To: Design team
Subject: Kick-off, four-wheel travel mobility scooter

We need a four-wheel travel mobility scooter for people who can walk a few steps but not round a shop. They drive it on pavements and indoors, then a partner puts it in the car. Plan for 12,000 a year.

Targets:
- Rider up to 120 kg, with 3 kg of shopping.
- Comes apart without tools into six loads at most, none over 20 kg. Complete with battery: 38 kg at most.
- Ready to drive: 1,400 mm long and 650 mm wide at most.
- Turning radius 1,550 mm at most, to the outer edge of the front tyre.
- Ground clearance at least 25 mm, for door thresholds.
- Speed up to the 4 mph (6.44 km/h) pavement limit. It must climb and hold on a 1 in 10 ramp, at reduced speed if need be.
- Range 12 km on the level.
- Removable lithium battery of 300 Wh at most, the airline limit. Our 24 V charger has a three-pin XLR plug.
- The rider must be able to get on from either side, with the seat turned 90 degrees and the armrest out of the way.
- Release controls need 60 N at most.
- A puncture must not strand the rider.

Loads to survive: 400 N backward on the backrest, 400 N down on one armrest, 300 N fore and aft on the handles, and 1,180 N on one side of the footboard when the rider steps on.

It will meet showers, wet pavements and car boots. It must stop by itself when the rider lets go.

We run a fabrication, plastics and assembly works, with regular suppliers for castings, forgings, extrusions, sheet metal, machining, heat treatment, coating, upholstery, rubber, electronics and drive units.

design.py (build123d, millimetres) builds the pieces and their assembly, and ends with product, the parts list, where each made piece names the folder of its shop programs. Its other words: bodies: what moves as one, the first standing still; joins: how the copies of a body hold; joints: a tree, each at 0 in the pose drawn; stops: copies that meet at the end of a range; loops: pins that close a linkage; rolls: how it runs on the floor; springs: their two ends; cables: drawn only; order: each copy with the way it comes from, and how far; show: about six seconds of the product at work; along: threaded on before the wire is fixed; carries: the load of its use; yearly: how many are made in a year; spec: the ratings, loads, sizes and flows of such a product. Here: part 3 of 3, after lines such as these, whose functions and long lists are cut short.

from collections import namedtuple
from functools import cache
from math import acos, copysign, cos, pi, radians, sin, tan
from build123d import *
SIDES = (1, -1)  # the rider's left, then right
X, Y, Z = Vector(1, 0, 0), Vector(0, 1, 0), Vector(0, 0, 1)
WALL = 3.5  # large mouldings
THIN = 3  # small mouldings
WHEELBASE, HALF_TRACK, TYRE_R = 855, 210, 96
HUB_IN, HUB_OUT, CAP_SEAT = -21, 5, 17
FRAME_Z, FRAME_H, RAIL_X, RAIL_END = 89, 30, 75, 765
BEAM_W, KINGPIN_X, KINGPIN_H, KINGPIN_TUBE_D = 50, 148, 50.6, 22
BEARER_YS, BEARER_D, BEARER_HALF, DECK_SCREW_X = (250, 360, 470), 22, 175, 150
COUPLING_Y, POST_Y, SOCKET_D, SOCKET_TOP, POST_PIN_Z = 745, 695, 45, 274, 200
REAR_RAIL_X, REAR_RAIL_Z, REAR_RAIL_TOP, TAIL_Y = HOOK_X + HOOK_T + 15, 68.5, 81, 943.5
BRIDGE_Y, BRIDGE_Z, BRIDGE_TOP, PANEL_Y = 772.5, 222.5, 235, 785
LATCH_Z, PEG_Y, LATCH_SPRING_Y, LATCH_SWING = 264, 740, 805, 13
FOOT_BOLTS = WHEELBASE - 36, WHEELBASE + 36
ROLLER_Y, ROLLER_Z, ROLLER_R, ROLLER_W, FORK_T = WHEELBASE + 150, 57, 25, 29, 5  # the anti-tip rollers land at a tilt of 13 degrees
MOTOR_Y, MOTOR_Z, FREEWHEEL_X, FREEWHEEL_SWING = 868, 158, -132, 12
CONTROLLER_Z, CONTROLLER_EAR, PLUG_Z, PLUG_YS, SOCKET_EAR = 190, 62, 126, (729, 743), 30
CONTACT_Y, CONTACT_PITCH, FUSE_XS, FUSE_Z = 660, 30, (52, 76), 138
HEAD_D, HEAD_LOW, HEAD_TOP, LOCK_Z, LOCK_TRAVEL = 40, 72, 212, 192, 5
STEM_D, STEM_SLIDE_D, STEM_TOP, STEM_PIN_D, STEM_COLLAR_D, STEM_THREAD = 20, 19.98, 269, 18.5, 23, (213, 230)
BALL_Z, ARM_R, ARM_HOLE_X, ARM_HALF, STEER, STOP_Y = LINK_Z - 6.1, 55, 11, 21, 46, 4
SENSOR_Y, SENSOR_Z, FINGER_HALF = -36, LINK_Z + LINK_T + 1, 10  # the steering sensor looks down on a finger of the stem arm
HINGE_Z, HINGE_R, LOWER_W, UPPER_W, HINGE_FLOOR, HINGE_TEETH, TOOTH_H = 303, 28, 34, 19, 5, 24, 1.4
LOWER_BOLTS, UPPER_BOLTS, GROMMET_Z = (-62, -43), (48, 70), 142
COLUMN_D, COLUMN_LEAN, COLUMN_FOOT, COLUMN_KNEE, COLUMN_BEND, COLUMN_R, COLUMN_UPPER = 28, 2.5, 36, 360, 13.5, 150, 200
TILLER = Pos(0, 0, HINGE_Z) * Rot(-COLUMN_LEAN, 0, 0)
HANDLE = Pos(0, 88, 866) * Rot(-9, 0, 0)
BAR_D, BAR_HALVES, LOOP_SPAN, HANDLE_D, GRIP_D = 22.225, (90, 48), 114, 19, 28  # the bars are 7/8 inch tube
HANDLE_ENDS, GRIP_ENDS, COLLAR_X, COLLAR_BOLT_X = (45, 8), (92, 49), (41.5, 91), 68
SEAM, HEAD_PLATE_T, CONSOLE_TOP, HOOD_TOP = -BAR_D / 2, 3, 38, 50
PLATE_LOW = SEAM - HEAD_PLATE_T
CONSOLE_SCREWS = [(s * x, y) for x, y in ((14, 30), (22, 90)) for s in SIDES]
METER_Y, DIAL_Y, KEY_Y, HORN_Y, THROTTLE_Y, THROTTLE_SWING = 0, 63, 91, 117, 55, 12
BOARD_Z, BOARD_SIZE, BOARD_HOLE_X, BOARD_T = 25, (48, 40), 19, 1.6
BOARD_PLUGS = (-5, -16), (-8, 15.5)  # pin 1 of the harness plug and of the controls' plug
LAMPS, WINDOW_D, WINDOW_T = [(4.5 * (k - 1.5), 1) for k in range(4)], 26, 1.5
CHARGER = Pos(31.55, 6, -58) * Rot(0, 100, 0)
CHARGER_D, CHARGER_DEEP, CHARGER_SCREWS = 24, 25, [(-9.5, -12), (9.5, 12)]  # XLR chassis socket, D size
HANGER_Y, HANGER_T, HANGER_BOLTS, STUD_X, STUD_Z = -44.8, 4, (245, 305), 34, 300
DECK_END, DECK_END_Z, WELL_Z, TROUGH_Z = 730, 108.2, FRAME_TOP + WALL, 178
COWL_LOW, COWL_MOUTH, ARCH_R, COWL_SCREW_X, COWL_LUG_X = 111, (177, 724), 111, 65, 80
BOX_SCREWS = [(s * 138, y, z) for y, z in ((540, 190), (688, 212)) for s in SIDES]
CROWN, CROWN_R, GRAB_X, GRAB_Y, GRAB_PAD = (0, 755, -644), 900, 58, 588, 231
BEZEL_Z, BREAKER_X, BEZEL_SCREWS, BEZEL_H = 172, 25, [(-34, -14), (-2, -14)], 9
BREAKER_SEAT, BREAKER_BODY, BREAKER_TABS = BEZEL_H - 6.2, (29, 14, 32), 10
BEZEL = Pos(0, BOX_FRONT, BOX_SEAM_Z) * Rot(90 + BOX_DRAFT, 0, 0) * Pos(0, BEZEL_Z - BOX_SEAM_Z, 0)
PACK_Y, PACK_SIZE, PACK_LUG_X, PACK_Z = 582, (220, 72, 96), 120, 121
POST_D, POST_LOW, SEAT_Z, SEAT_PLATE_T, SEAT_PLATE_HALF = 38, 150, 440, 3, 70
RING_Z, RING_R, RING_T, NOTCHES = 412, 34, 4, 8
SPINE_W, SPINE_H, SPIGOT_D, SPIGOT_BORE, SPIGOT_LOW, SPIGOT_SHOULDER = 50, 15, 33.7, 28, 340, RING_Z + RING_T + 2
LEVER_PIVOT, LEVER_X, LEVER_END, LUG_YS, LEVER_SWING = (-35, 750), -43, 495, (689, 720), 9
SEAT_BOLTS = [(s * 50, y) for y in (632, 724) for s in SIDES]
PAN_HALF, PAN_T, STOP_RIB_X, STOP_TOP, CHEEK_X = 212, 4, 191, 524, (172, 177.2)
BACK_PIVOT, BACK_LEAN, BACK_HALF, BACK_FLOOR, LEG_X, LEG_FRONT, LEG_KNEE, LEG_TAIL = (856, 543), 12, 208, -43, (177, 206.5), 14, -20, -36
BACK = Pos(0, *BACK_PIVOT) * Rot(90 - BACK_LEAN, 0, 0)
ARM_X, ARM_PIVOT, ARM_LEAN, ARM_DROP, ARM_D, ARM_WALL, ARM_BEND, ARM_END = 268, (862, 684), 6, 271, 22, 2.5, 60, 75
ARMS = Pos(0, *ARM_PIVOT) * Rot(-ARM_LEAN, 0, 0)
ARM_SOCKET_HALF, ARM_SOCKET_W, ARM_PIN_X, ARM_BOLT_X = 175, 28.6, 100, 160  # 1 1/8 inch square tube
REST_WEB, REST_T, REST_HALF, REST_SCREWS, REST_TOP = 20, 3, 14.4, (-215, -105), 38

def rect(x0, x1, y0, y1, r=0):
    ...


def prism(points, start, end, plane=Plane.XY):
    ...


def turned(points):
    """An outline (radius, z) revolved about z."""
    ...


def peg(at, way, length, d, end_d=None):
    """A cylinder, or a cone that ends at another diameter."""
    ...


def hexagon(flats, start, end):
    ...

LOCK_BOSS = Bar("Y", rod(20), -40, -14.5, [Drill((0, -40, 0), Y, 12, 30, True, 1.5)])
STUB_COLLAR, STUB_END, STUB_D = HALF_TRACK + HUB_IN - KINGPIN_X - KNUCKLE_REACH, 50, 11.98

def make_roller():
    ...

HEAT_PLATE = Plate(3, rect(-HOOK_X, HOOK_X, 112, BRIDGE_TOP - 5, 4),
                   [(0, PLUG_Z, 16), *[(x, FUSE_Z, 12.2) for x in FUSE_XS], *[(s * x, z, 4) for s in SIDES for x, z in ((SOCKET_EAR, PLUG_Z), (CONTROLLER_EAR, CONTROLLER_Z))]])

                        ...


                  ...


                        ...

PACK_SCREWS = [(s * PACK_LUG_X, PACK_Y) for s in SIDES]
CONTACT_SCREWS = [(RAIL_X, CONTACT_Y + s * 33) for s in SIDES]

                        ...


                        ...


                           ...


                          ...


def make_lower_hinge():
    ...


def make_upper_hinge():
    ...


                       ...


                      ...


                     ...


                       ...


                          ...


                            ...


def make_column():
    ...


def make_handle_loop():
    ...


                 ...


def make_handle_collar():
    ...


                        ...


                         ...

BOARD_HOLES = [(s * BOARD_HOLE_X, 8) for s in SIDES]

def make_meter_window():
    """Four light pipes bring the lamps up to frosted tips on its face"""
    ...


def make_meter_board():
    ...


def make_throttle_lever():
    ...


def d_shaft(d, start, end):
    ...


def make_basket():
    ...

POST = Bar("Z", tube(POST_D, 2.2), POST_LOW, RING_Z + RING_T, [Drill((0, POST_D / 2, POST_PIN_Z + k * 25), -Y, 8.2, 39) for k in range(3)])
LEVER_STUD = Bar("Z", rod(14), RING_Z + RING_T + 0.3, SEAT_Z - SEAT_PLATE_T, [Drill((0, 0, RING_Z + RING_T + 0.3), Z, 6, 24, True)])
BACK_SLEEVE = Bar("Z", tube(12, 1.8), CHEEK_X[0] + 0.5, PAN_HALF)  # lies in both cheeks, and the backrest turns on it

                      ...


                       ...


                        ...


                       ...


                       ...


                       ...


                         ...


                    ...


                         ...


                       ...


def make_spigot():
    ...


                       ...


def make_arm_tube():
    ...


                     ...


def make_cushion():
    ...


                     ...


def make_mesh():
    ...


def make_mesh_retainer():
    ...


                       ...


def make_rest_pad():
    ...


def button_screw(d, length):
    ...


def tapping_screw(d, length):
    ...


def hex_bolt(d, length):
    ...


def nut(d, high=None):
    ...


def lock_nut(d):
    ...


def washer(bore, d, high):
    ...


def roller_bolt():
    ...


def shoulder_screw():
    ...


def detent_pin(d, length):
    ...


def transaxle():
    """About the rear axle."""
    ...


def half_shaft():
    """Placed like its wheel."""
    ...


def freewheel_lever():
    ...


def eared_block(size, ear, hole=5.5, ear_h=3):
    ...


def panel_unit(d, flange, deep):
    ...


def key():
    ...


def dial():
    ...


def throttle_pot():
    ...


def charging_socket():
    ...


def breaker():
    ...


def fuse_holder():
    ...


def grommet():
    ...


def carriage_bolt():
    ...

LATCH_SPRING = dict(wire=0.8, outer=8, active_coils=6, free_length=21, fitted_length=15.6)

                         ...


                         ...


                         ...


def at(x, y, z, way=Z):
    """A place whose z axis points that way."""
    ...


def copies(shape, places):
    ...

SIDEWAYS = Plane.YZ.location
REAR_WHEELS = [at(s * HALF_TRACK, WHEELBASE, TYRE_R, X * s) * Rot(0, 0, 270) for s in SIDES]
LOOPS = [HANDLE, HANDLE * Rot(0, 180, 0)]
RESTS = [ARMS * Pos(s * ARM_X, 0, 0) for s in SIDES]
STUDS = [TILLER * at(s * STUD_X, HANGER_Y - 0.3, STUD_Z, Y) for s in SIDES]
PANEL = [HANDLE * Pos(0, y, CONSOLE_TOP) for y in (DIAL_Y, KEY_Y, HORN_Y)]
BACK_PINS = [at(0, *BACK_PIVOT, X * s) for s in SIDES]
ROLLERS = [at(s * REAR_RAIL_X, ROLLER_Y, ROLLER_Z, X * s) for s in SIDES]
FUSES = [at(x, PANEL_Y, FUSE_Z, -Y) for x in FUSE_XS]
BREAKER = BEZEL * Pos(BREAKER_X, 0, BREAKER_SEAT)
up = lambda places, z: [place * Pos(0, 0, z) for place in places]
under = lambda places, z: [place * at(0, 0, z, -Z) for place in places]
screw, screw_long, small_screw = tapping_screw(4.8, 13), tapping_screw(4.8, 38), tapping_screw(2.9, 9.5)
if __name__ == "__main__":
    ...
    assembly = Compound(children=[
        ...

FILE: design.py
        at(0, PANEL_Y + HEAT_PLATE.t, CONTROLLER_Z, Y) * eared_block((108, 70, 28), CONTROLLER_EAR),  # Controller-1
        *copies(screw, [at(s * CONTROLLER_EAR, PANEL_Y + 6, CONTROLLER_Z, Y) for s in SIDES]),  # Controller screw
        at(0, PANEL_Y, PLUG_Z, -Y) * eared_block((45, 26, 17), SOCKET_EAR),  # Frame socket-1
        *copies(screw, [at(s * SOCKET_EAR, PANEL_Y - 3, PLUG_Z, -Y) for s in SIDES]),  # Socket screw
        FUSES[0] * fuse_holder(),  # Charge fuse-1
        FUSES[1] * fuse_holder(),  # Console fuse-1
        *copies(hexagon(14, 0, 2) - peg((0, 0, 0), Z, 2, 12), under(FUSES, -HEAT_PLATE.t)),  # Fuse nut
        Pos(0, WHEELBASE, TYRE_R) * transaxle(),  # Transaxle-1
        *copies(half_shaft(), REAR_WHEELS),  # Half shaft
        Pos(FREEWHEEL_X, MOTOR_Y, MOTOR_Z) * freewheel_lever(),  # Freewheel lever-1
        *copies(prism(rect(5.5, 10.5, -2.5, 2.5), 0, 20), up(REAR_WHEELS, HUB_IN + 2)),  # Wheel key
        *copies(hex_bolt(8, 45), [at(s * REAR_RAIL_X, y, REAR_RAIL_TOP - 25, -Z) for s in SIDES for y in FOOT_BOLTS]),  # Transaxle bolt

        *copies(lock_nut(8), [Pos(s * REAR_RAIL_X, y, REAR_RAIL_TOP + 10) for s in SIDES for y in FOOT_BOLTS]),  # Transaxle nut
        *copies(make_roller_fork(), [Pos(s * REAR_RAIL_X + x, 0, 0) * SIDEWAYS for s in SIDES for x in (15, -15 - FORK_T)]),  # Roller fork
        *copies(make_roller(), ROLLERS),  # Roller
        *copies(roller_bolt(), up(ROLLERS, -15 - FORK_T)),  # Roller bolt
        *copies(lock_nut(8), under(ROLLERS, -15 - FORK_T)),  # Roller nut
        Location() * make_rear_shroud(),  # Rear shroud-1
        *copies(screw_long, [at(s * COWL_SCREW_X, BRIDGE_Y, BRIDGE_TOP - 25, -Z) for s in SIDES]),  # Shroud screw
        *copies(screw, [Pos(s * COWL_LUG_X, TAIL_Y + 4, COWL_LOW + WALL) for s in SIDES]),  # Tail screw
        Location() * make_latch(),  # Latch-1
        Pos(0, LATCH_SPRING_Y, 258) * make_latch_spring(),  # Latch spring-1
        at(35, BRIDGE_Y, LATCH_Z, X) * hex_bolt(6, 80),  # Latch bolt-1
        at(-35, BRIDGE_Y, LATCH_Z, -X) * lock_nut(6),  # Latch nut-1

        Location() * make_battery_tub(),  # Battery tub-1
        Location() * make_battery_lid(),  # Battery lid-1
        Location() * make_battery_handle(),  # Battery handle-1
        BEZEL * make_battery_bezel(),  # Battery bezel-1
        *copies(small_screw, [BEZEL * at(x, y, -THIN, -Z) for x, y in BEZEL_SCREWS]),  # Bezel screw
        BREAKER * breaker(),  # Breaker-1
        BREAKER * Pos(0, 0, 2.2) * washer(12, 16, 3),  # Breaker nut-1
        Pos(0, PACK_Y, PACK_Z) * eared_block(PACK_SIZE, PACK_LUG_X),  # Lithium pack-1
        Pos(RAIL_X, CONTACT_Y, PACK_Z) * Rot(0, 0, 90) * eared_block((48, 26, 16), 33),  # Battery contact-1
        *copies(screw, [Pos(x, y, PACK_Z + 3) for x, y in PACK_SCREWS + CONTACT_SCREWS]),  # Pack screw
        *copies(tapping_screw(4.8, 19), [at(x, y, z - THIN, -Z) for x, y, z in BOX_SCREWS]),  # Box screw
        *copies(tapping_screw(4.8, 25), [at(s * GRAB_X, GRAB_Y, GRAB_PAD, -Z) for s in SIDES]),  # Handle screw

        Pos(0, 0, HINGE_Z) * SIDEWAYS * make_lower_hinge(),  # Lower hinge-1
        TILLER * SIDEWAYS * Rot(180, 0, 0) * make_upper_hinge(),  # Upper hinge-1
        at(LOWER_W, 0, HINGE_Z, X) * carriage_bolt(),  # Hinge bolt-1
        at(HINGE_FLOOR - UPPER_W, 0, HINGE_Z, X) * make_hinge_spring(),  # Hinge spring-1
        at(-UPPER_W, 0, HINGE_Z, -X) * washer(10.5, 20, 2),  # Hinge washer-1
        at(-UPPER_W - 2, 0, HINGE_Z, -X) * make_hand_wheel(),  # Hand wheel-1
        at(-UPPER_W - 6.5, 0, HINGE_Z, -X) * nut(10),  # Hand wheel nut-1
        *copies(button_screw(5, 35), [at(0, -14, HINGE_Z + z, -Y) for z in LOWER_BOLTS] + [TILLER * at(0, -14, z, -Y) for z in UPPER_BOLTS]),  # Neck bolt
        *copies(lock_nut(5), [at(0, 14, HINGE_Z + z, Y) for z in LOWER_BOLTS] + [TILLER * at(0, 14, z, Y) for z in UPPER_BOLTS]),  # Neck nut
        TILLER * make_column(),  # Column-1
        TILLER * at(0, COLUMN_D / 2, GROMMET_Z, Y) * grommet(),  # Grommet-1
        HANDLE * Pos(0, 0, PLATE_LOW) * make_head_plate(),  # Head plate-1
        HANDLE * make_front_bar(),  # Front bar-1
        HANDLE * Pos(0, LOOP_SPAN, 0) * make_rear_bar(),  # Rear bar-1
        *copies(make_handle_loop(), LOOPS),  # Handle loop
        *copies(make_grip(), LOOPS),  # Grip
        *copies(make_handle_collar(), [HANDLE, HANDLE * Rot(0, 0, 180)]),  # Handle collar
        *copies(button_screw(5, 30), [HANDLE * at(s * COLLAR_BOLT_X, 0, SEAM, -Z) for s in SIDES]),  # Collar bolt
        *copies(lock_nut(5), [HANDLE * Pos(s * COLLAR_BOLT_X, 0, -SEAM) for s in SIDES]),  # Collar nut
        HANDLE * make_console_top(),  # Console top-1
        HANDLE * make_console_base(),  # Console base-1
        *copies(screw_long, [HANDLE * at(x, y, PLATE_LOW - THIN, -Z) for x, y in CONSOLE_SCREWS]),  # Console screw
        HANDLE * Pos(0, METER_Y, HOOD_TOP - WINDOW_T) * make_meter_window(),  # Meter window-1
        HANDLE * Pos(0, METER_Y, BOARD_Z) * make_meter_board(),  # Meter board-1
        *copies(small_screw, [HANDLE * at(x, METER_Y + y, BOARD_Z, -Z) for x, y in BOARD_HOLES]),  # Board screw
        PANEL[0] * panel_unit(16, 22, 20),  # Speed control-1
        PANEL[0] * dial(),  # Speed dial-1
        PANEL[1] * panel_unit(16, 22, 24),  # Key switch-1
        PANEL[1] * key(),  # Key-1
        *copies(nut(16, 8), under(PANEL[:2], -THIN)),  # Panel nut
        PANEL[2] * turned([(0, -18), (5, -18), (5, 0), (8, 0), (7.5, 2), (5, 2), (5, 5, 1.5), (0, 5)]),  # Horn button-1
        PANEL[2] * at(0, 0, -THIN, -Z) * nut(10, 5),  # Horn nut-1

        HANDLE * Pos(0, THROTTLE_Y, PLATE_LOW) * throttle_pot(),  # Throttle-1
        HANDLE * Pos(0, THROTTLE_Y, PLATE_LOW) * (peg((0, 0, 0), Z, 11, 6) + d_shaft(6, 11, 20)),  # Throttle shaft-1
        HANDLE * Pos(0, THROTTLE_Y, SEAM) * nut(10, 5),  # Throttle nut-1
        HANDLE * Pos(0, THROTTLE_Y, PLATE_LOW + 11) * make_throttle_lever(),  # Throttle lever-1
        HANDLE * CHARGER * charging_socket(),  # Charging socket-1
        *copies(small_screw, [HANDLE * CHARGER * Pos(x, y, 4) for x, y in CHARGER_SCREWS]),  # Charger screw
        TILLER * at(0, HANGER_Y + HANGER_T, 0, -Y) * make_basket_hanger(),  # Basket hanger-1
        *copies(make_hanger_standoff(), [TILLER * Pos(0, 0, z) for z in HANGER_BOLTS]),  # Hanger standoff
        *copies(button_screw(6, 60), [TILLER * at(0, 15.6, z, Y) for z in HANGER_BOLTS]),  # Hanger bolt

        *copies(washer(6.4, 12, 1.6), [TILLER * at(0, 14, z, Y) for z in HANGER_BOLTS]),  # Hanger washer
        Location() * make_basket(),  # Basket-1
        *copies(shoulder_screw(), STUDS),  # Basket stud
        *copies(washer(6.4, 18, 1.6), under(STUDS, -THIN)),  # Basket washer
        *copies(nut(6), under(STUDS, -THIN - 1.6)),  # Basket nut

        Pos(0, POST_Y, 0) * make_seat_post(),  # Seat post-1
        Pos(0, POST_Y, RING_Z) * make_index_ring(),  # Index ring-1
        at(0, POST_Y - SOCKET_D / 2, POST_PIN_Z, -Y) * hex_bolt(8, 60),  # Post bolt-1
        at(0, POST_Y + SOCKET_D / 2, POST_PIN_Z, Y) * lock_nut(8),  # Post nut-1
        Pos(0, POST_Y, POST.end) * washer(34.5, 48, 2),  # Thrust washer-1
        at(0, 0, SEAT_Z, -Z) * make_seat_plate(),  # Seat plate-1
        Pos(0, 0, SEAT_Z - SEAT_PLATE_T - SPINE_H / 2) * make_seat_spine(),  # Seat spine-1
        Pos(0, POST_Y, 0) * make_spigot(),  # Spigot-1
        Pos(*LEVER_PIVOT, 0) * make_lever_stud(),  # Lever stud-1
        ARMS * Pos(0, 0, -ARM_DROP) * make_arm_socket(),  # Arm socket-1
        Pos(0, 0, RING_Z) * make_swivel_lever(),  # Swivel lever-1
        at(*LEVER_PIVOT, LEVER_STUD.start, -Z) * shoulder_screw(),  # Lever pivot-1
        at(LEVER_X, LEVER_END, RING_Z + RING_T / 2, -Y) * make_lever_grip(),  # Lever grip-1
        at(LEVER_X - 7, LUG_YS[1], RING_Z + RING_T / 2, -X) * make_lever_spring(),  # Lever spring-1
        at(-SEAT_PLATE_HALF, LUG_YS[1], RING_Z + RING_T / 2, -X) * button_screw(5, 10),  # Spring screw-1
        Location() * make_seat_pan(),  # Seat pan-1
        *copies(button_screw(6, 16), [Pos(x, y, SEAT_Z + PAN_T) for x, y in SEAT_BOLTS]),  # Seat bolt
        *copies(lock_nut(6), [at(x, y, SEAT_Z - SEAT_PLATE_T, -Z) for x, y in SEAT_BOLTS]),  # Seat nut
        Location() * make_cushion(),  # Cushion-1
        BACK * make_backrest(),  # Backrest-1
        BACK * make_mesh(),  # Mesh-1
        BACK * make_mesh_retainer(),  # Mesh retainer-1
        *copies(make_back_sleeve(), BACK_PINS),  # Back sleeve
        *copies(button_screw(8, 55), up(BACK_PINS, BACK_SLEEVE.end + 1.6)),  # Back bolt
        *copies(washer(8.4, 16, 1.6), under(BACK_PINS, BACK_SLEEVE.start) + up(BACK_PINS, BACK_SLEEVE.end)),  # Back washer
        *copies(lock_nut(8), under(BACK_PINS, BACK_SLEEVE.start - 1.6)),  # Back nut
        *copies(make_arm_tube(), [RESTS[0], RESTS[1] * Rot(0, 0, 180)]),  # Arm tube
        *copies(make_arm_lug(), [rest * Pos(-3, 0, 0) * SIDEWAYS for rest in RESTS]),  # Arm lug
        *copies(detent_pin(6, ARM_SOCKET_W), [ARMS * at(s * ARM_PIN_X, ARM_SOCKET_W / 2, -ARM_DROP, Y) * Rot(0, 0, 180) for s in SIDES]),  # Arm pin
        *copies(button_screw(6, 40), [ARMS * Pos(s * ARM_BOLT_X, 0, ARM_SOCKET_W / 2 - ARM_DROP) for s in SIDES]),  # Arm bolt
        *copies(lock_nut(6), [ARMS * at(s * ARM_BOLT_X, 0, -ARM_SOCKET_W / 2 - ARM_DROP, -Z) for s in SIDES]),  # Arm nut
        *copies(make_rest_channel(), under(RESTS, REST_WEB)),  # Rest channel
        *copies(make_rest_shell(), RESTS),  # Rest shell
        *copies(make_rest_pad(), RESTS),  # Rest pad
        *copies(screw, [rest * at(0, y, REST_WEB - REST_T, -Z) for rest in RESTS for y in REST_SCREWS]),  # Rest screw
        *copies(button_screw(8, 40), [rest * at(s * REST_HALF, 0, 0, X * s) for rest, s in zip(RESTS, SIDES)]),  # Rest bolt
        *copies(lock_nut(8), [rest * at(-s * REST_HALF, 0, 0, X * -s) for rest, s in zip(RESTS, SIDES)]),  # Rest nut
    ])


# ---------------------------------------------------------------- the product

def made(material, finish, *names):
    return {name: {"folder": name.lower().replace(" ", "_"), "material": material, "finish": finish} for name in names}


def bought(what, *names, **more):
    return {name: {"bought": what, **more} for name in names}


def thread(male, d, pitch, start, end):
    return [{"male": male, "d": d, "pitch": pitch, "from": start, "to": end}]


def n(name, *numbers):
    """Copies of a piece, by their numbers."""
    return [f"{name}-{k}" for k in numbers]


def one(*names):
    return [f"{name}-1" for name in names]


def two(name):
    return n(name, 1, 2)


def four(name):
    return n(name, 1, 2, 3, 4)


def join(how, first, *others):
    return [[first, other, how] for other in others]


def put(what, way=None, travel=60, **more):
    """A step of assembly; a bare name is the first copy."""
    names = [w if w[0] == "@" or w[-1].isdigit() else w + "-1" for w in ([what] if isinstance(what, str) else what)]
    return {"put": names, **({"from": way, "travel": travel} if way is not None else {}), **more}


def group(name, *steps):
    return {"group": name, "steps": list(steps)}


def each_side(steps):
    return [step for k, s in enumerate(SIDES, 1) for step in steps(k, s)]


def spot(frame, x, y, z):
    return (frame * Pos(x, y, z)).position


def hinge(name, on, moves, point, axis, swing=None, **more):
    return {"name": name, "type": "hinge", "on": on, "moves": moves, "at": point, "axis": axis, **({"range": swing} if swing else {}), **more}


def cable(d, finish, *points):
    return {"d": d, "finish": finish, "through": [list(p) for p in points]}


HAND = {1: "left", 2: "right"}
KNUCKLES = {1: "Left knuckle-1", 2: "Right knuckle-1"}
T_Y, T_Z, H_Y, H_Z = Plane(TILLER).y_dir, Plane(TILLER).z_dir, Plane(HANDLE).y_dir, Plane(HANDLE).z_dir
A_Y, A_Z, B_Z, BEZEL_OUT, CHARGER_OUT = Plane(ARMS).y_dir, Plane(ARMS).z_dir, Plane(BACK).z_dir, Plane(BEZEL).z_dir, Plane(HANDLE * CHARGER).z_dir
COLUMN_UP = Plane(TILLER * Rot(-COLUMN_BEND, 0, 0)).z_dir
BLACK, PAINT, GREY, ZINC = "#1c1c1e plastic", "#161617 paint", "#808285 paint", "zinc steel"
ALU, STEEL, NYLON = "aluminium 6061-T6", "mild steel S235", "PA6-GF30"
DARK = {"finish": "blackened steel"}
UNIT = "transaxle 24 V 270 W, 3,900 rpm, 22:1, with differential, spring brake and freewheel lever"

pieces = {
    **made(ALU, PAINT, "Axle beam", "Rail", "Deck bearer", "Coupling tube", "Seat bearer", "Seat socket", "Latch peg", "Kingpin tube", "Stop post", "Head tube", "Lock boss",
           "Gusset", "Hook plate", "Heat plate", "Rear rail", "Bridge tube", "Tail tube", "Latch post", "Roller fork", "Sensor plate"),
    **made("aluminium 6061-T4", PAINT, "Nose loop"),
    **made(STEEL, PAINT, "Left knuckle", "Right knuckle", "Stem arm", "Front bar", "Rear bar", "Handle loop", "Basket hanger", "Hanger standoff",
           "Seat plate", "Seat spine", "Spigot", "Lever stud", "Arm socket", "Arm lug", "Rest channel"),
    **made("structural steel S355", PAINT, "Column", "Head plate", "Arm tube"),
    **made("structural steel S355", ZINC, "Kingpin sleeve"),
    **made("alloy steel 42CrMo4", PAINT, "Stem", "Lower hinge", "Upper hinge"),
    **made("sintered steel", "blackened steel", "Hub insert"),
    **made("case-hardening steel 16MnCr5", PAINT, "Stub axle"),
    **made(STEEL, ZINC, "Wheel spacer", "Back sleeve", "Swivel lever"),
    **made(STEEL, "chrome", "Seat post", "Index ring"),
    **made("ABS", GREY, "Deck", "Rear shroud"),
    **made("ABS", BLACK, "Battery tub", "Battery lid", "Battery bezel", "Console top", "Console base", "Handle collar", "Hub cap", "Rest shell"),
    **made("PP", BLACK, "Bumper", "Basket"),
    **made("PA6", BLACK, "Roller"),
    **made(NYLON, BLACK, "Front rim", "Rear rim", "Latch", "Battery handle", "Hand wheel", "Throttle lever", "Seat pan", "Backrest", "Mesh retainer"),
    **made("TPE", BLACK, "Lever grip"),
    **made("foam", "black rubber", "Tyre", "Grip", "Rest pad", "Cushion"),  # polyurethane with a closed skin
    **made("fabric", "#242426 plastic", "Mesh"),
    **made("PC", "clear", "Meter window"),
    **made("FR4", "green plastic", "Meter board"),
    **made("spring steel", ZINC, "Hinge spring", "Latch spring", "Lever spring"),
    **bought("TAPPING 4.8x13", "Bumper screw", "Controller screw", "Socket screw", "Tail screw", "Pack screw", "Rest screw", **DARK),
    **bought("TAPPING 4.8x19", "Contact screw", "Plug screw", "Box screw"),
    **bought("TAPPING 4.8x25", "Handle screw"),
    **bought("TAPPING 4.8x38", "Deck screw", "Shroud screw", "Console screw"),
    **bought("TAPPING 2.9x9.5", "Bezel screw", "Board screw", "Charger screw", **DARK),
    **bought("ISO7380 M5x10", "Spring screw", **DARK), **bought("ISO7380 M5x30", "Collar bolt", **DARK), **bought("ISO7380 M5x35", "Neck bolt", **DARK),
    **bought("ISO7380 M6x16", "Seat bolt", **DARK), **bought("ISO7380 M6x25", "Rod end screw", **DARK), **bought("ISO7380 M6x40", "Arm bolt", **DARK), **bought("ISO7380 M6x60", "Hanger bolt", **DARK),
    **bought("ISO4017 M6x80", "Latch bolt", **DARK), **bought("ISO7380 M8x40", "Rest bolt", **DARK), **bought("ISO7380 M8x55", "Back bolt", **DARK),
    **bought("ISO4017 M8x45", "Transaxle bolt", **DARK), **bought("ISO4017 M8x60", "Post bolt", **DARK), **bought("ISO4017 M10x80", "Kingpin", **DARK),
    **bought("ISO7040 M5", "Neck nut", "Collar nut", **DARK), **bought("ISO7040 M6", "Latch nut", "Seat nut", "Arm nut", "Rod end nut", **DARK),
    **bought("ISO7040 M8", "Transaxle nut", "Roller nut", "Back nut", "Rest nut", "Post nut", **DARK), **bought("ISO7040 M10", "Kingpin nut", **DARK), **bought("ISO7040 M12", "Axle nut"),
    **bought("ISO4032 M6", "Basket nut"), **bought("ISO4032 M10", "Hand wheel nut"), **bought("ISO4035 M6", "Jam nut", **DARK),
    **bought("ISO4035 M8x1", "Sensor nut"), **bought("ISO4035 M10x0.75", "Throttle nut", "Horn nut"), **bought("ISO4035 M16x1", "Panel nut"), **bought("ISO4035 M20x1", "Headset nut", finish="chrome"),
    **bought("ISO7089 M6", "Rod end washer", "Hanger washer", **DARK), **bought("ISO7089 M8", "Back washer", **DARK), **bought("ISO7089 M10", "Hinge washer"), **bought("ISO7089 M12", "Axle washer"),
    **bought("ROD M6x100", "Tie rod", **DARK),
    **bought("BEARING 6804", "Head bearing outer", "Head bearing inner"), **bought("BEARING 6001", "Wheel bearing outer", "Wheel bearing inner"),
    **bought("large or penny washer ISO7093 M6, 18 x 1.6, zinc steel", "Basket washer", material="steel", **DARK),
    **bought("rubber grommet for a 10 mm hole, with cord grip", "Grommet", material="rubber", finish="black rubber"),
    **bought("spacer ring 12 x 17 x 3", "Axle shim", material="steel", finish=ZINC),
    **bought("thrust washer 34.5 x 48 x 2", "Thrust washer", material="PA6", finish=BLACK),
    **bought("flanged composite bush 14 x 16 x 12, flange 22", "Kingpin bush", material="mild steel strip with sintered bronze and PTFE lining", finish="tin-plated steel"),
    **bought("shoulder screw 10 x 40, M8, ISO 7379, 12.9", "Roller bolt", material="alloy steel 12.9", **DARK, threads=thread(True, 8, 1.25, [0, 0, -2.8], [0, 0, -13])),
    **bought("parallel key 5 x 5 x 20, DIN 6885", "Wheel key", material="steel", finish=ZINC),
    **bought("headset cap nut M20 x 1", "Headset cap", material="steel", finish="chrome", threads=thread(False, 20, 1, [0, 0, 0], [0, 0, 7])),
    **bought("carriage bolt M10 x 70, DIN 603", "Hinge bolt", material="steel", **DARK, threads=thread(True, 10, 1.5, [0, 0, -44], [0, 0, -70])),
    **bought("low-head shoulder screw 8 x 4.3, M6", "Basket stud", "Lever pivot", material="steel", finish=ZINC, threads=thread(True, 6, 1, [0, 0, 0], [0, 0, -11])),
    **bought("detent pin 6 x 30 with ring", "Arm pin", material="stainless steel 304", finish=ZINC),
    **bought("female rod end M6, bore 6, 6.8 kN", "Rod end", material="steel", **DARK, grams=20, threads=thread(False, 6, 1, [30, 0, 0], [18, 0, 0])),
    **bought("female rod end M6, bore 6, 6.8 kN", "Rod end ball", material="bearing steel", finish="chrome", grams=5),
    **bought("index plunger M12 x 1.5, pin 6, with rest position", "Steering lock", material="steel", **DARK, threads=thread(True, 12, 1.5, [0, 0, 0], [0, 0, -24])),
    **bought("index plunger M12 x 1.5, pin 6, with rest position", "Steering lock pin", material="steel", finish=BLACK, grams=20),
    **bought(UNIT, "Transaxle", material="aluminium A380", finish=PAINT, grams=4200),
    **bought(UNIT, "Half shaft", material="alloy steel 42CrMo4", **DARK, threads=thread(True, 12, 1.75, [0, 0, HUB_OUT], [0, 0, 24])),
    **bought(UNIT, "Freewheel lever", material="steel", finish=PAINT),
    **bought("inductive proximity switch M8 x 1, flush, range 2 mm, 10 to 30 V, normally open", "Steering sensor", material="brass", finish="nickel", grams=15, threads=thread(True, 8, 1, [0, 0, 0], [0, 0, 30])),
    **bought("scooter motor controller 24 V 45 A with half-speed input", "Controller", material="aluminium A380", finish=PAINT, grams=300),
    **bought("lithium pack 24 V 12 Ah with protection board, thermistor and fuse", "Lithium pack", material="ABS", finish="blue plastic", grams=1700),
    **bought("push-to-reset circuit breaker 30 A", "Breaker", material="PA6", finish="grey plastic", grams=25, threads=thread(True, 12, 1, [0, 0, 0], [0, 0, 8])),
    **bought("panel fuse holder 5 x 20 with fuse 5 A", "Charge fuse", material="PA6", finish=BLACK, grams=8, threads=thread(True, 12, 1, [0, 0, 0], [0, 0, -10])),
    **bought("panel fuse holder 5 x 20 with fuse 1 A", "Console fuse", material="PA6", finish=BLACK, grams=8, threads=thread(True, 12, 1, [0, 0, 0], [0, 0, -10])),
    **bought("thin panel nut M12x1, hexagon 14, 2 thick, brass", "Fuse nut", material="brass", finish="nickel", threads=thread(False, 12, 1, [0, 0, 0], [0, 0, 2])),
    **bought("round panel nut M12 x 1", "Breaker nut", material="brass", finish=ZINC, threads=thread(False, 12, 1, [0, 0, 0], [0, 0, 3])),
    **bought("two-pole contact block 50 A, sprung", "Deck contact", material="PA6", finish=BLACK, grams=25),
    **bought("two-pole contact plate 50 A", "Battery contact", material="PA6", finish=BLACK, grams=25),
    **bought("twelve-pole blind-mate plug 50 A, sprung contacts that float 2.5 mm", "Frame plug", material="PA6", finish=BLACK, grams=50),
    **bought("twelve-pole blind-mate socket 50 A", "Frame socket", material="PA6", finish=BLACK, grams=30),
    **bought("panel potentiometer 100k with knob", "Speed control", material="PA6", finish=BLACK, grams=15, threads=thread(True, 16, 1, [0, 0, 0], [0, 0, -14])),
    **bought("panel potentiometer 100k with knob", "Speed dial", material="PA6", finish=BLACK),
    **bought("key switch 16 mm, 24 V 2 A", "Key switch", material="zinc", finish="chrome", grams=30, threads=thread(True, 16, 1, [0, 0, 0], [0, 0, -14])),
    **bought("key switch 16 mm, 24 V 2 A", "Key", material="PA6", finish=BLACK),
    **bought("push button 10 mm, 24 V 1 A", "Horn button", material="PA6", finish=BLACK, threads=thread(True, 10, 0.75, [0, 0, 0], [0, 0, -12])),
    **bought("wigwag throttle potentiometer 5k with centring spring", "Throttle", material="zinc", finish=ZINC, grams=35, threads=thread(True, 10, 0.75, [0, 0, 0], [0, 0, 9])),
    **bought("wigwag throttle potentiometer 5k with centring spring", "Throttle shaft", material="steel", finish=ZINC),
    **bought("three-pin XLR charging socket with cap, D size, 24 V 5 A", "Charging socket", material="PA6", finish=BLACK, grams=20),
}
pieces["Stem"]["threads"] = thread(True, STEM_D, 1, [0, 0, STEM_THREAD[0]], [0, 0, STEM_THREAD[1]])
pieces["Stub axle"]["threads"] = thread(True, 12, 1.75, [0, 0, STUB_END - 18], [0, 0, STUB_END])

bodies = {
    "frame": [],
    "stem": [*one("Stem", "Stem arm", "Headset cap", "Headset nut", "Lower hinge", "Hinge bolt", "Hinge spring"), *two("Head bearing inner"), *two("Neck bolt"), *two("Neck nut"),
             *[c for name in ("Rod end ball", "Rod end washer", "Rod end screw", "Rod end nut") for c in n(name, 1, 3)]],
    "lock pin": one("Steering lock pin"),
    "hand wheel": one("Hand wheel", "Hand wheel nut", "Hinge washer"),
    "tiller": [*one("Upper hinge", "Column", "Grommet", "Head plate", "Front bar", "Rear bar", "Console top", "Console base", "Meter window", "Meter board", "Speed control", "Key switch", "Horn button",
                    "Horn nut", "Throttle", "Throttle nut", "Charging socket", "Basket hanger"), *n("Neck bolt", 3, 4), *n("Neck nut", 3, 4), *four("Console screw"),
               *[c for name in ("Handle loop", "Grip", "Handle collar", "Collar bolt", "Collar nut", "Board screw", "Panel nut", "Charger screw", "Hanger standoff", "Hanger bolt", "Hanger washer") for c in two(name)]],
    "throttle": one("Throttle shaft", "Throttle lever"), "dial": one("Speed dial"), "key": one("Key"),
    "basket": [*one("Basket"), *two("Basket stud"), *two("Basket washer"), *two("Basket nut")],
    "rear": [*one("Bridge tube", "Tail tube", "Latch post", "Heat plate", "Controller", "Frame socket", "Transaxle", "Rear shroud", "Latch spring", "Latch bolt", "Latch nut"),
             *one("Charge fuse", "Console fuse"), *two("Fuse nut"), *four("Transaxle bolt"), *four("Transaxle nut"), *four("Roller fork"),
             *[c for name in ("Rear rail", "Hook plate", "Controller screw", "Socket screw", "Roller bolt", "Roller nut", "Shroud screw", "Tail screw") for c in two(name)]],
    "latch": one("Latch"), "freewheel": one("Freewheel lever"),
    "battery": [*one("Battery tub", "Battery lid", "Battery handle", "Battery bezel", "Breaker", "Breaker nut", "Lithium pack", "Battery contact"),
                *two("Bezel screw"), *four("Pack screw"), *four("Box screw"), *two("Handle screw")],
    "seat": [*one("Seat plate", "Seat spine", "Spigot", "Lever stud", "Arm socket", "Lever pivot", "Lever spring", "Spring screw", "Seat pan", "Cushion"), *four("Seat bolt"), *four("Seat nut"),
             *four("Back washer"), *[c for name in ("Back sleeve", "Back bolt", "Back nut", "Arm tube", "Arm lug", "Arm pin", "Arm bolt", "Arm nut", "Rest bolt", "Rest nut") for c in two(name)]],
    "lever": one("Swivel lever", "Lever grip"),
    "back": one("Backrest", "Mesh", "Mesh retainer"),
}
for k, hand in HAND.items():
    bodies |= {
        f"{hand} knuckle": [KNUCKLES[k], *[f"{name}-{k}" for name in ("Stub axle", "Kingpin", "Kingpin sleeve", "Kingpin nut", "Wheel spacer", "Axle shim", "Axle nut")], *n("Wheel bearing inner", k, k + 2),
                            *[f"{name}-{2 * k}" for name in ("Rod end ball", "Rod end washer", "Rod end screw", "Rod end nut")]],
        f"{hand} tie rod": [f"Tie rod-{k}", *n("Rod end", 2 * k - 1, 2 * k), *n("Jam nut", 2 * k - 1, 2 * k)],
        f"{hand} front wheel": [f"Front rim-{k}", f"Tyre-{k}", f"Hub cap-{k}", *n("Wheel bearing outer", k, k + 2)],
        f"{hand} rear wheel": [*[f"{name}-{k}" for name in ("Rear rim", "Hub insert", "Half shaft", "Wheel key", "Axle washer")], *[f"{name}-{k + 2}" for name in ("Tyre", "Hub cap", "Axle nut")]],
        f"{hand} roller": [f"Roller-{k}"],
        f"{hand} armrest": [*[f"{name}-{k}" for name in ("Rest channel", "Rest shell", "Rest pad")], *n("Rest screw", 2 * k - 1, 2 * k)],
    }

joins = [
    # MIG welds
    *join("weld", "Axle beam-1", *two("Rail"), *two("Kingpin tube"), *two("Stop post"), *one("Head tube", "Nose loop", "Sensor plate")), *join("weld", "Head tube-1", "Lock boss-1"),
    *join("weld", "Seat bearer-1", "Seat socket-1", *two("Gusset")), *join("weld", "Stem-1", "Stem arm-1"), *join("weld", "Seat post-1", "Index ring-1"),
    *join("weld", "Head plate-1", *one("Column", "Front bar", "Rear bar")), *join("weld", "Seat plate-1", *one("Seat spine", "Spigot", "Lever stud", "Arm socket")),
    *join("weld", "Seat spine-1", *one("Spigot", "Arm socket")), *join("weld", "Bridge tube-1", "Latch post-1"), *join("press", "Stem-1", "Head bearing inner-1"),
    *each_side(lambda k, s: [
        *join("weld", f"Rail-{k}", *n("Deck bearer", 1, 2, 3), *one("Coupling tube", "Seat bearer")), *join("weld", f"Gusset-{k}", *one("Seat socket", "Latch peg")),
        *join("weld", f"Hook plate-{k}", f"Rear rail-{k}", *one("Bridge tube", "Heat plate")), *join("weld", f"Rear rail-{k}", "Tail tube-1", *n("Roller fork", 2 * k - 1, 2 * k)),
        *join("weld", KNUCKLES[k], f"Stub axle-{k}"), *join("weld", f"Arm tube-{k}", f"Arm lug-{k}"),
        *join("press", f"Kingpin tube-{k}", *n("Kingpin bush", 2 * k - 1, 2 * k)), *join("press", "Head tube-1", f"Head bearing outer-{k}"),
        *join("press", f"Front rim-{k}", *n("Wheel bearing outer", k, k + 2), f"Hub cap-{k}"), *join("press", f"Rear rim-{k}", f"Hub cap-{k + 2}"),
        *join("glue", f"Front rim-{k}", f"Tyre-{k}"), *join("glue", f"Rear rim-{k}", f"Tyre-{k + 2}"),
        *join("overmould", f"Rear rim-{k}", f"Hub insert-{k}"), *join("overmould", f"Grip-{k}", f"Handle loop-{k}"), *join("glue", f"Rest shell-{k}", f"Rest pad-{k}")]),
    *each_side(lambda k, s: join("snap", f"Arm pin-{k}", "Arm socket-1", f"Arm tube-{k}")), *join("snap", "Grommet-1", "Column-1"), *join("press", "Lower hinge-1", "Hinge bolt-1"),
    *join("press", "Hand wheel-1", "Hand wheel nut-1"), *join("press", "Throttle lever-1", "Throttle shaft-1"), *join("press", "Lever grip-1", "Swivel lever-1"),
    *join("glue", "Console top-1", "Meter window-1"), *join("glue", "Seat pan-1", "Cushion-1"),
    *join("weld", "Mesh retainer-1", *one("Backrest", "Mesh")),  # ultrasonic: the pegs into the frame, and the ring into the knit
]

joints = [
    hinge("steer", "frame", "stem", [0, 0, HEAD_TOP], Z, [-STEER, STEER], holds_by="hand"),
    {"name": "steering lock", "type": "slide", "on": "frame", "moves": "lock pin", "at": [0, LOCK_BOSS.start, LOCK_Z], "axis": Y, "range": [0, LOCK_TRAVEL], "holds_by": one("Steering lock", "Steering lock pin")},
    {"name": "hand wheel", "type": "screw", "on": "stem", "moves": "hand wheel", "at": [0, 0, HINGE_Z], "axis": -X, "pitch": 1.5, "range": [0, 2880], "comes_out": True},
    {"name": "tiller", "type": "turn-slide", "on": "stem", "moves": "tiller", "at": [0, 0, HINGE_Z], "axis": -X, "range": {"slide": [0, 3], "turn": [0, 45]},
     "after": {"hand wheel": 720, "tiller.slide": 3}, "holds_by": one("Lower hinge", "Upper hinge")},
    hinge("throttle", "tiller", "throttle", spot(HANDLE, 0, THROTTLE_Y, 0), H_Z, [-THROTTLE_SWING, THROTTLE_SWING], holds_by=one("Throttle", "Throttle shaft")),
    hinge("speed", "tiller", "dial", PANEL[0].position, H_Z, holds_by=one("Speed control", "Speed dial")),
    hinge("key", "tiller", "key", PANEL[1].position, H_Z, [-90, 0], holds_by=one("Key switch", "Key")),
    {"name": "basket", "type": "slide", "on": "tiller", "moves": "basket", "at": spot(TILLER, 0, HANGER_Y, STUD_Z), "axis": T_Z, "range": [0, 110], "comes_out": True},
    {"name": "battery", "type": "slide", "on": "frame", "moves": "battery", "at": [0, PACK_Y, WELL_Z], "axis": Z, "range": [0, 120], "comes_out": True},
    hinge("coupling", "frame", "rear", [0, COUPLING_Y, FRAME_Z], -X, [0, 45], after={"latch": LATCH_SWING}, holds_by=one("Latch", "Latch peg")),
    hinge("latch", "rear", "latch", [0, BRIDGE_Y, LATCH_Z], -X, [0, LATCH_SWING]),
    hinge("freewheel", "rear", "freewheel", [FREEWHEEL_X, MOTOR_Y, MOTOR_Z], X, [0, FREEWHEEL_SWING], holds_by=one("Transaxle", "Freewheel lever")),
    hinge("swivel", "frame", "seat", [0, POST_Y, SEAT_Z], Z, after={"swivel lever": LEVER_SWING}, lifts_off=True, holds_by=one("Swivel lever", "Index ring")),
    hinge("swivel lever", "seat", "lever", [*LEVER_PIVOT, RING_Z], -Z, [0, LEVER_SWING]),
    hinge("backrest", "seat", "back", [0, *BACK_PIVOT], X, [0, 100], holds_by="hand"),
    *each_side(lambda k, s: [
        hinge(f"{HAND[k]} kingpin", "frame", f"{HAND[k]} knuckle", [s * KINGPIN_X, 0, TYRE_R], Z),
        hinge(f"{HAND[k]} tie rod", "stem", f"{HAND[k]} tie rod", [s * ARM_HOLE_X, ARM_R, BALL_Z], Z),
        hinge(f"{HAND[k]} front wheel", f"{HAND[k]} knuckle", f"{HAND[k]} front wheel", [s * HALF_TRACK, 0, TYRE_R], X),
        hinge(f"{HAND[k]} rear wheel", "rear", f"{HAND[k]} rear wheel", [s * HALF_TRACK, WHEELBASE, TYRE_R], X),
        hinge(f"{HAND[k]} roller", "rear", f"{HAND[k]} roller", ROLLERS[k - 1].position, X),
        hinge(f"{HAND[k]} armrest", "seat", f"{HAND[k]} armrest", [s * ARM_X, *ARM_PIVOT], -X, [0, 105], holds_by="hand")]),
]

order = [
    put("Axle beam"), put("Head tube", Z, 160), put("Lock boss", -Y), put("Sensor plate", -Y), put(two("Kingpin tube"), Z), put(two("Stop post"), -Z), put("Nose loop", -Y), put(two("Rail"), Y),
    put([*n("Deck bearer", 1, 2, 3), "Coupling tube"], X, 400), put("Seat bearer", Z), put("Seat socket", Z), put(two("Gusset"), Z, 200), put("Latch peg", X, 90),
    put(n("Kingpin bush", 1, 3), Z), put(n("Kingpin bush", 2, 4), -Z), put(two("Kingpin sleeve"), Z),
    group("stem", put("Stem"), put("Stem arm", -Z), put(["Head bearing outer-1", "Head bearing inner-1"], Z, 210)), put("@stem", -Z, 240),
    put(["Head bearing outer-2", "Head bearing inner-2"], Z, 80), put("Headset cap", Z, 80), put("Headset nut", Z, 80),
    put("Steering sensor", Z, 40), put("Sensor nut", Z, 40),
    *each_side(lambda k, s: [
        group(f"knuckle {k}", put(KNUCKLES[k]), put(f"Stub axle-{k}", X * s)), put(f"@knuckle {k}", X * s, 80), put(f"Kingpin-{k}", -Z, 100), put(f"Kingpin nut-{k}", Z),
        group(f"tie rod {k}", put(f"Tie rod-{k}"), put(f"Jam nut-{2 * k - 1}", X * -s), put(f"Jam nut-{2 * k}", X * s),
              put([f"Rod end-{2 * k - 1}", f"Rod end ball-{2 * k - 1}"], X * -s), put([f"Rod end-{2 * k}", f"Rod end ball-{2 * k}"], X * s)),
        put(n("Rod end screw", 2 * k - 1, 2 * k), Z), put(n("Rod end washer", 2 * k - 1, 2 * k), -Z), put(f"@tie rod {k}", -Z), put(n("Rod end nut", 2 * k - 1, 2 * k), -Z),
        group(f"front wheel {k}", put(f"Front rim-{k}"), put(f"Tyre-{k}", X * -s, 80), put([f"Wheel bearing outer-{k}", f"Wheel bearing inner-{k}"], X * -s), put(f"Wheel spacer-{k}", X * s),
              put([f"Wheel bearing outer-{k + 2}", f"Wheel bearing inner-{k + 2}"], X * s)),
        put(f"@front wheel {k}", X * s, 80), put(f"Axle shim-{k}", X * s), put(f"Axle nut-{k}", X * s), put(f"Hub cap-{k}", X * s)]),
    put("Bumper", -Y), put(two("Bumper screw"), -Y), put("Frame plug", Y), put(two("Plug screw"), X, 30),
    put("Deck", Z, 260), put(n("Deck screw", *range(1, 7)), -Z), put("Deck contact", Z), put(two("Contact screw"), Z), put(["Steering lock", "Steering lock pin"], -Y),
    group("post", put("Seat post"), put("Index ring", Z)), put("@post", Z, 140), put("Post bolt", -Y, 62), put("Post nut", Y), put("Thrust washer", Z),
    group("rear section",
          put("Bridge tube"), put("Latch post", Z), put("Hook plate-1", X), put("Hook plate-2", -X), put("Heat plate", Y), put(two("Rear rail"), -Z), put(four("Roller fork"), Y, 120), put("Tail tube", Z),
          put(["Charge fuse", "Console fuse"], -Y), put(two("Fuse nut"), Y),
          put("Frame socket", -Y), put(two("Socket screw"), -Y), put("Controller", Y), put(two("Controller screw"), Y),
          put(["Transaxle", *two("Half shaft"), "Freewheel lever"], path=[Y * 14, Z * 220]), put(four("Transaxle bolt"), -Z),
          *each_side(lambda k, s: [put(n("Transaxle nut", 2 * k - 1, 2 * k), path=[Z * 13, X * s * 80])]),
          put(two("Roller"), -Z), *each_side(lambda k, s: [put(f"Roller bolt-{k}", X * s, 70), put(f"Roller nut-{k}", X * -s, 30)]),
          put("Rear shroud", Z, 200), put(two("Shroud screw"), -Z, 200), put(two("Tail screw"), Z),
          *each_side(lambda k, s: [
              put(f"Wheel key-{k}", -Y, 15), group(f"rear wheel {k}", put(f"Hub insert-{k}"), put(f"Rear rim-{k}", X * s), put(f"Tyre-{k + 2}", X * -s, 80)), put(f"@rear wheel {k}", X * s, 80),
              put(f"Axle washer-{k}", X * s), put(f"Axle nut-{k + 2}", X * s), put(f"Hub cap-{k + 2}", X * s)])),
    put("@rear section", path=[(Y + Z) * -12, (Y - Z) * 200], turn={"at": [0, COUPLING_Y, FRAME_Z], "axis": -X, "angle": 45}),
    put("Latch spring", Z), put("Latch", Z), put("Latch bolt", X, 90), put("Latch nut", -X, 30),
    put("Lower hinge", Z), put(two("Neck bolt"), -Y), put(two("Neck nut"), Y),
    group("tiller",
          put("Column"), put("Head plate", H_Z), put(["Front bar", "Rear bar"], H_Z), put(["Throttle", "Throttle shaft"], -H_Z, 30), put("Throttle nut", H_Z), put("Throttle lever", H_Z),
          group("console base", put("Console base"), put("Charging socket", CHARGER_OUT), put(two("Charger screw"), CHARGER_OUT)),
          put("@console base", path=[COLUMN_UP * -125, T_Z * -450]),
          group("console top", put("Console top"), put("Meter window", H_Z), put("Meter board", -H_Z), put(two("Board screw"), -H_Z), put(["Speed control", "Speed dial"], H_Z),
                put(["Key switch", "Key"], H_Z), put("Horn button", H_Z), put([*two("Panel nut"), "Horn nut"], -H_Z)),
          put("@console top", H_Z, 80), put(four("Console screw"), -H_Z, 110),
          *each_side(lambda k, s: [put(f"Handle collar-{k}", X * s), group(f"handle {k}", put(f"Handle loop-{k}"), put(f"Grip-{k}", in_place="poured")), put(f"@handle {k}", X * s, 100)]),
          put(two("Collar bolt"), -H_Z), put(two("Collar nut"), H_Z), put("Upper hinge", -T_Z), put(n("Neck bolt", 3, 4), -T_Y), put(n("Neck nut", 3, 4), T_Y),
          put("Grommet", T_Y), put(two("Hanger standoff"), -T_Y), put("Basket hanger", -T_Y), put(two("Hanger washer"), T_Y), put(two("Hanger bolt"), T_Y, 70)),
    put("Hinge bolt", X, 100), put("Hinge spring", -X, 100), put("@tiller", -X, 100), put("Hinge washer", -X),
    group("hand wheel", put("Hand wheel"), put("Hand wheel nut", -X)), put("@hand wheel", -X),
    group("basket", put("Basket"), put(two("Basket stud"), T_Y), put(two("Basket washer"), -T_Y), put(two("Basket nut"), -T_Y)), put("@basket", path=[T_Z * 35, [0, -200, 0]]),
    group("battery box",
          put("Battery tub"), group("bezel", put("Battery bezel"), put("Breaker", -BEZEL_OUT), put("Breaker nut", BEZEL_OUT)), put("@bezel", BEZEL_OUT), put(two("Bezel screw"), -BEZEL_OUT),
          put(["Lithium pack", "Battery contact"], Z, 130), put(four("Pack screw"), Z, 130),
          group("lid", put("Battery lid"), put("Battery handle", Z), put(two("Handle screw"), -Z)), put("@lid", path=[[0, 6, 8], Z * 100]), put(four("Box screw"), -Z, 130)),
    put("@battery box", path=[[0, 0, 60], [0, -100, 0], [0, 0, 300]]),
    group("seat",
          put("Seat plate"), put("Lever stud", -Z), put("Seat spine", -Z), put("Spigot", -Z, 100), put("Arm socket", A_Y),
          *each_side(lambda k, s: [
              group(f"arm {k}", put(f"Arm tube-{k}"), put(f"Arm lug-{k}", -A_Y),
                    group(f"armrest {k}", put(f"Rest shell-{k}"), put(f"Rest channel-{k}", -A_Z), put(n("Rest screw", 2 * k - 1, 2 * k), -A_Z), put(f"Rest pad-{k}", A_Z)),
                    put(f"@armrest {k}", A_Z), put(f"Rest bolt-{k}", X * s), put(f"Rest nut-{k}", X * -s)),
              put(f"@arm {k}", X * s, 120), put(f"Arm pin-{k}", A_Y, 45), put(f"Arm bolt-{k}", A_Z), put(f"Arm nut-{k}", -A_Z)]),
          group("shell", put("Seat pan"), group("back", put("Mesh retainer"), put("Mesh", -B_Z), put("Backrest", -B_Z)), put("@back", Z, 100),
                *each_side(lambda k, s: [put(f"Back sleeve-{k}", X * s), put(f"Back washer-{k + 2}", X * s), put(f"Back bolt-{k}", X * s),
                                         put(f"Back washer-{k}", X * -s, 30), put(f"Back nut-{k}", X * -s, 30)])),
          put("@shell", Z, 400), put(four("Seat bolt"), Z), put(four("Seat nut"), -Z),
          put("Lever spring", -Z), put("Spring screw", -X), group("lever", put("Swivel lever"), put("Lever grip", -Y)), put("@lever", path=[X * 8, Z * -100]), put("Lever pivot", -Z), put("Cushion", Z, 150)),
    put("@seat", Z, 120),
]

RED, WIRE = "red rubber", "black rubber"
PAD = lambda plug, pin: spot(HANDLE, BOARD_PLUGS[plug][0] + 2 * pin, METER_Y + BOARD_PLUGS[plug][1], BOARD_Z)
OVER_LEVER = lambda y, deep: [[(spot(HANDLE, x, 42, 13), H_Y), (spot(HANDLE, x, y, CONSOLE_TOP - deep), H_Y + H_Z * 0.3)] for x in (-4, 4)]
PAST_PLATE = [[(spot(HANDLE, 33, 17 + x / 3, SEAM), -H_Z), (spot(HANDLE, x, THROTTLE_Y - 9, PLATE_LOW - 22), H_Z)] for x in (-5, 0, 5)]
LEADS = [*OVER_LEVER(KEY_Y, 24), *OVER_LEVER(HORN_Y, 18), *PAST_PLATE, *OVER_LEVER(DIAL_Y, 20)]
PACK_TOP, CONTACT_TOP = PACK_Z + PACK_SIZE[2], PACK_Z + 16
TABS = [spot(BREAKER, s * 8, 0, -BREAKER_BODY[2] - BREAKER_TABS) for s in SIDES]
# down inside the column, round the hinge and under the deck
HARNESS = [("tiller", spot(HANDLE, 0, -19, -30), -COLUMN_UP), ("tiller", spot(TILLER, 7, 0, COLUMN_KNEE), -T_Z), ("tiller", spot(TILLER, 7, 0, 225), -T_Z),
           ("tiller", spot(TILLER, 0, -5, GROMMET_Z + 18), -T_Z), ("tiller", spot(TILLER, 0, 13, GROMMET_Z), T_Y), ("tiller", spot(TILLER, 0, 25, GROMMET_Z - 20), T_Y - T_Z * 4),
           ("stem", [0, 48, 315], -Z), ("frame", [0, 42, 180], -Z), ("frame", [0, 150, 112], Y), ("frame", [0, 290, 112], Y), ("frame", [0, 470, 106], Y),
           ("frame", [0, 560, 90], Y), ("frame", [0, 690, 65], Y), ("frame", [0, 729, 85], Z), ("frame", [0, 729, PLUG_Z - 13], Z)]
cables = [
    # pack, breaker and contact plate
    cable(4, RED, ("battery", [70, PACK_Y - PACK_SIZE[1] / 2, 200], -Y), ("battery", [50, 536, 190], -X - Z), ("battery", TABS[0], -X - Z)),
    cable(4, RED, ("battery", TABS[1], Z), ("battery", [17, 540, 215], Y + Z), ("battery", [22, 570, PACK_TOP + 5], Y), ("battery", [40, 618, PACK_TOP + 5], Y),
          ("battery", [RAIL_X, CONTACT_Y - 12, CONTACT_TOP], -Z)),
    cable(4, WIRE, ("battery", [90, PACK_Y + PACK_SIZE[1] / 2, 200], Y), ("battery", [88, 650, 190], Y - Z), ("battery", [RAIL_X, CONTACT_Y + 12, CONTACT_TOP], -Z)),
    # deck contact to frame plug, frame socket to controller, controller to motor and brake
    *[cable(4, colour, ("frame", [52, CONTACT_Y - 12 + 2 * s, WELL_Z], -Z), ("frame", [30 + 4 * s, 680, 66], Y), ("frame", [8 * s, 729, 85], Z), ("frame", [8 * s, 729, PLUG_Z - 13], Z))
      for s, colour in zip(SIDES, (RED, WIRE))],
    *[cable(4, colour, ("rear", [x, PANEL_Y, PLUG_Z + z], Y), ("rear", [4 * x, 802, CONTROLLER_Z - 35], Z)) for x, z, colour in ((-4, -2, RED), (4, -2, WIRE), (0, 4, "grey rubber"))],
    *[cable(d, colour, ("rear", [x, 802, CONTROLLER_Z - 35], -Z), ("rear", [x - 10, 816, 138], Y), ("rear", [to, MOTOR_Y - r, MOTOR_Z], Y))
      for d, colour, x, to, r in ((4, RED, -28, -60, 38), (4, WIRE, -35, -70, 38), (2, RED, -42, -110, 35), (2, WIRE, -47, -118, 35))],
    # both plus lines to the tiller leave the controller through a fuse
    *[lead for k, x in enumerate(FUSE_XS) for lead in (
        cable(2, RED, ("rear", [36 + 12 * k, 808, CONTROLLER_Z - 35], -Z), ("rear", [x, 808, FUSE_Z + 5], -Z)),
        cable(2, RED, ("rear", [x, 805, FUSE_Z - 5], -Z), ("rear", [30, 798, PLUG_Z - 4 * k], -X), ("rear", [5 - 2 * k, PANEL_Y, PLUG_Z + 2 - 7 * k], -Y)))],
    # nine-core harness: six cores from the board, and three from the charging socket (0.75 mm2 for plus and minus) that pass the board by
    cable(6, WIRE, ("tiller", PAD(0, 2.5), -H_Z), *HARNESS),
    *[cable(1.8, WIRE, ("tiller", spot(HANDLE * CHARGER, x, 0, -CHARGER_DEEP), -CHARGER_OUT), ("tiller", spot(HANDLE, 16, 2 + x / 2, -34), H_Z + X),
            ("tiller", spot(HANDLE, 29, -20 + x / 2, SEAM), H_Z), ("tiller", spot(HANDLE, 13, -20 + x / 2, 4), -X), *HARNESS) for x in (-4, 0, 4)],
    # steering sensor to the frame plug, beside the harness
    cable(3, WIRE, ("frame", [0, SENSOR_Y, SENSOR_Z + 34], Z), ("frame", [-34, 0, 122], Y), *[(body, [-15, *p[1:]], way) for body, p, way in HARNESS[8:]]),
    # key switch, horn button, throttle and speed control to the board
    *[cable(1.5, (RED, WIRE)[pin % 2], ("tiller", PAD(1, pin), -H_Z), *[("tiller", *point) for point in lead]) for pin, lead in enumerate(LEADS)],
]

product = {
    "name": "Four-wheel travel mobility scooter",
    "yearly": 12000,
    "pieces": pieces, "bodies": bodies, "joins": joins, "joints": joints, "order": order, "cables": cables,
    "loops": [{"between": [f"{HAND[k]} tie rod", f"{HAND[k]} knuckle"], "at": [s * KINGPIN_X, ARM_R, BALL_Z], "axis": Z} for k, s in enumerate(SIDES, 1)],
    "stops": [{"joint": "steer", "at": -STEER, "between": ["Stem arm-1", "Stop post-1"]}, {"joint": "steer", "at": STEER, "between": ["Stem arm-1", "Stop post-2"]},
              {"joint": "backrest", "at": 0, "between": one("Backrest", "Seat pan")},
              *[{"joint": f"{hand} armrest", "at": 0, "between": [f"Rest channel-{k}", f"Arm lug-{k}"]} for k, hand in HAND.items()]],
    "springs": [{"copy": "Hinge spring-1", "from": ["stem", [LOWER_W - HINGE_FLOOR, 0, HINGE_Z]], "to": ["tiller", [HINGE_FLOOR - UPPER_W, 0, HINGE_Z]]},
                {"copy": "Latch spring-1", "from": ["rear", [0, LATCH_SPRING_Y, 258]], "to": ["latch", [0, LATCH_SPRING_Y, 258 + LATCH_SPRING["fitted_length"]]]},
                {"copy": "Lever spring-1", "from": ["seat", [SEAT_PLATE_T - SEAT_PLATE_HALF, LUG_YS[1], RING_Z + RING_T / 2]], "to": ["lever", [LEVER_X - 7, LUG_YS[1], RING_Z + RING_T / 2]]}],
    "rolls": {"along": -Y, "wheels": each_side(lambda k, s: [[f"{HAND[k]} front wheel", f"Tyre-{k}"], [f"{HAND[k]} rear wheel", f"Tyre-{k + 2}"]])},
    "carries": [{"on": ["Cushion-1"], "newtons": 1180}, {"on": ["Basket-1"], "newtons": 30}],
    "show": [{"move": {"key": -90}, "seconds": 0.4}, {"light": True, "seconds": 0.2}, {"move": {"throttle": 12}, "seconds": 0.3}, {"move": {"roll": 500}, "seconds": 1.6}, {"move": {"throttle": 0}, "seconds": 0.2},
             {"move": {"steer": 35}, "seconds": 0.6}, {"move": {"steer": -35}, "seconds": 0.8}, {"move": {"steer": 0}, "seconds": 0.4},
             {"move": {"left armrest": 90, "swivel lever": LEVER_SWING}, "seconds": 0.7}, {"move": {"swivel": 90}, "seconds": 1}, {"move": {"swivel lever": 0}, "seconds": 0.2}],
    "spec": {"size": [None, None, 922], "grams": 34300, "volts": 24, "watts": 270,
             "loads": [{"on": "Backrest-1", "newtons": 400, "way": -B_Z, "at": spot(BACK, 0, 200, 0)},
                       {"on": "Rest channel-1", "newtons": 400, "way": -Z, "at": spot(RESTS[0], 0, -150, REST_WEB)},
                       {"on": "Deck-1", "newtons": 1180, "way": -Z, "at": [DECK_SCREW_X, BEARER_YS[1], 124]}]},
}
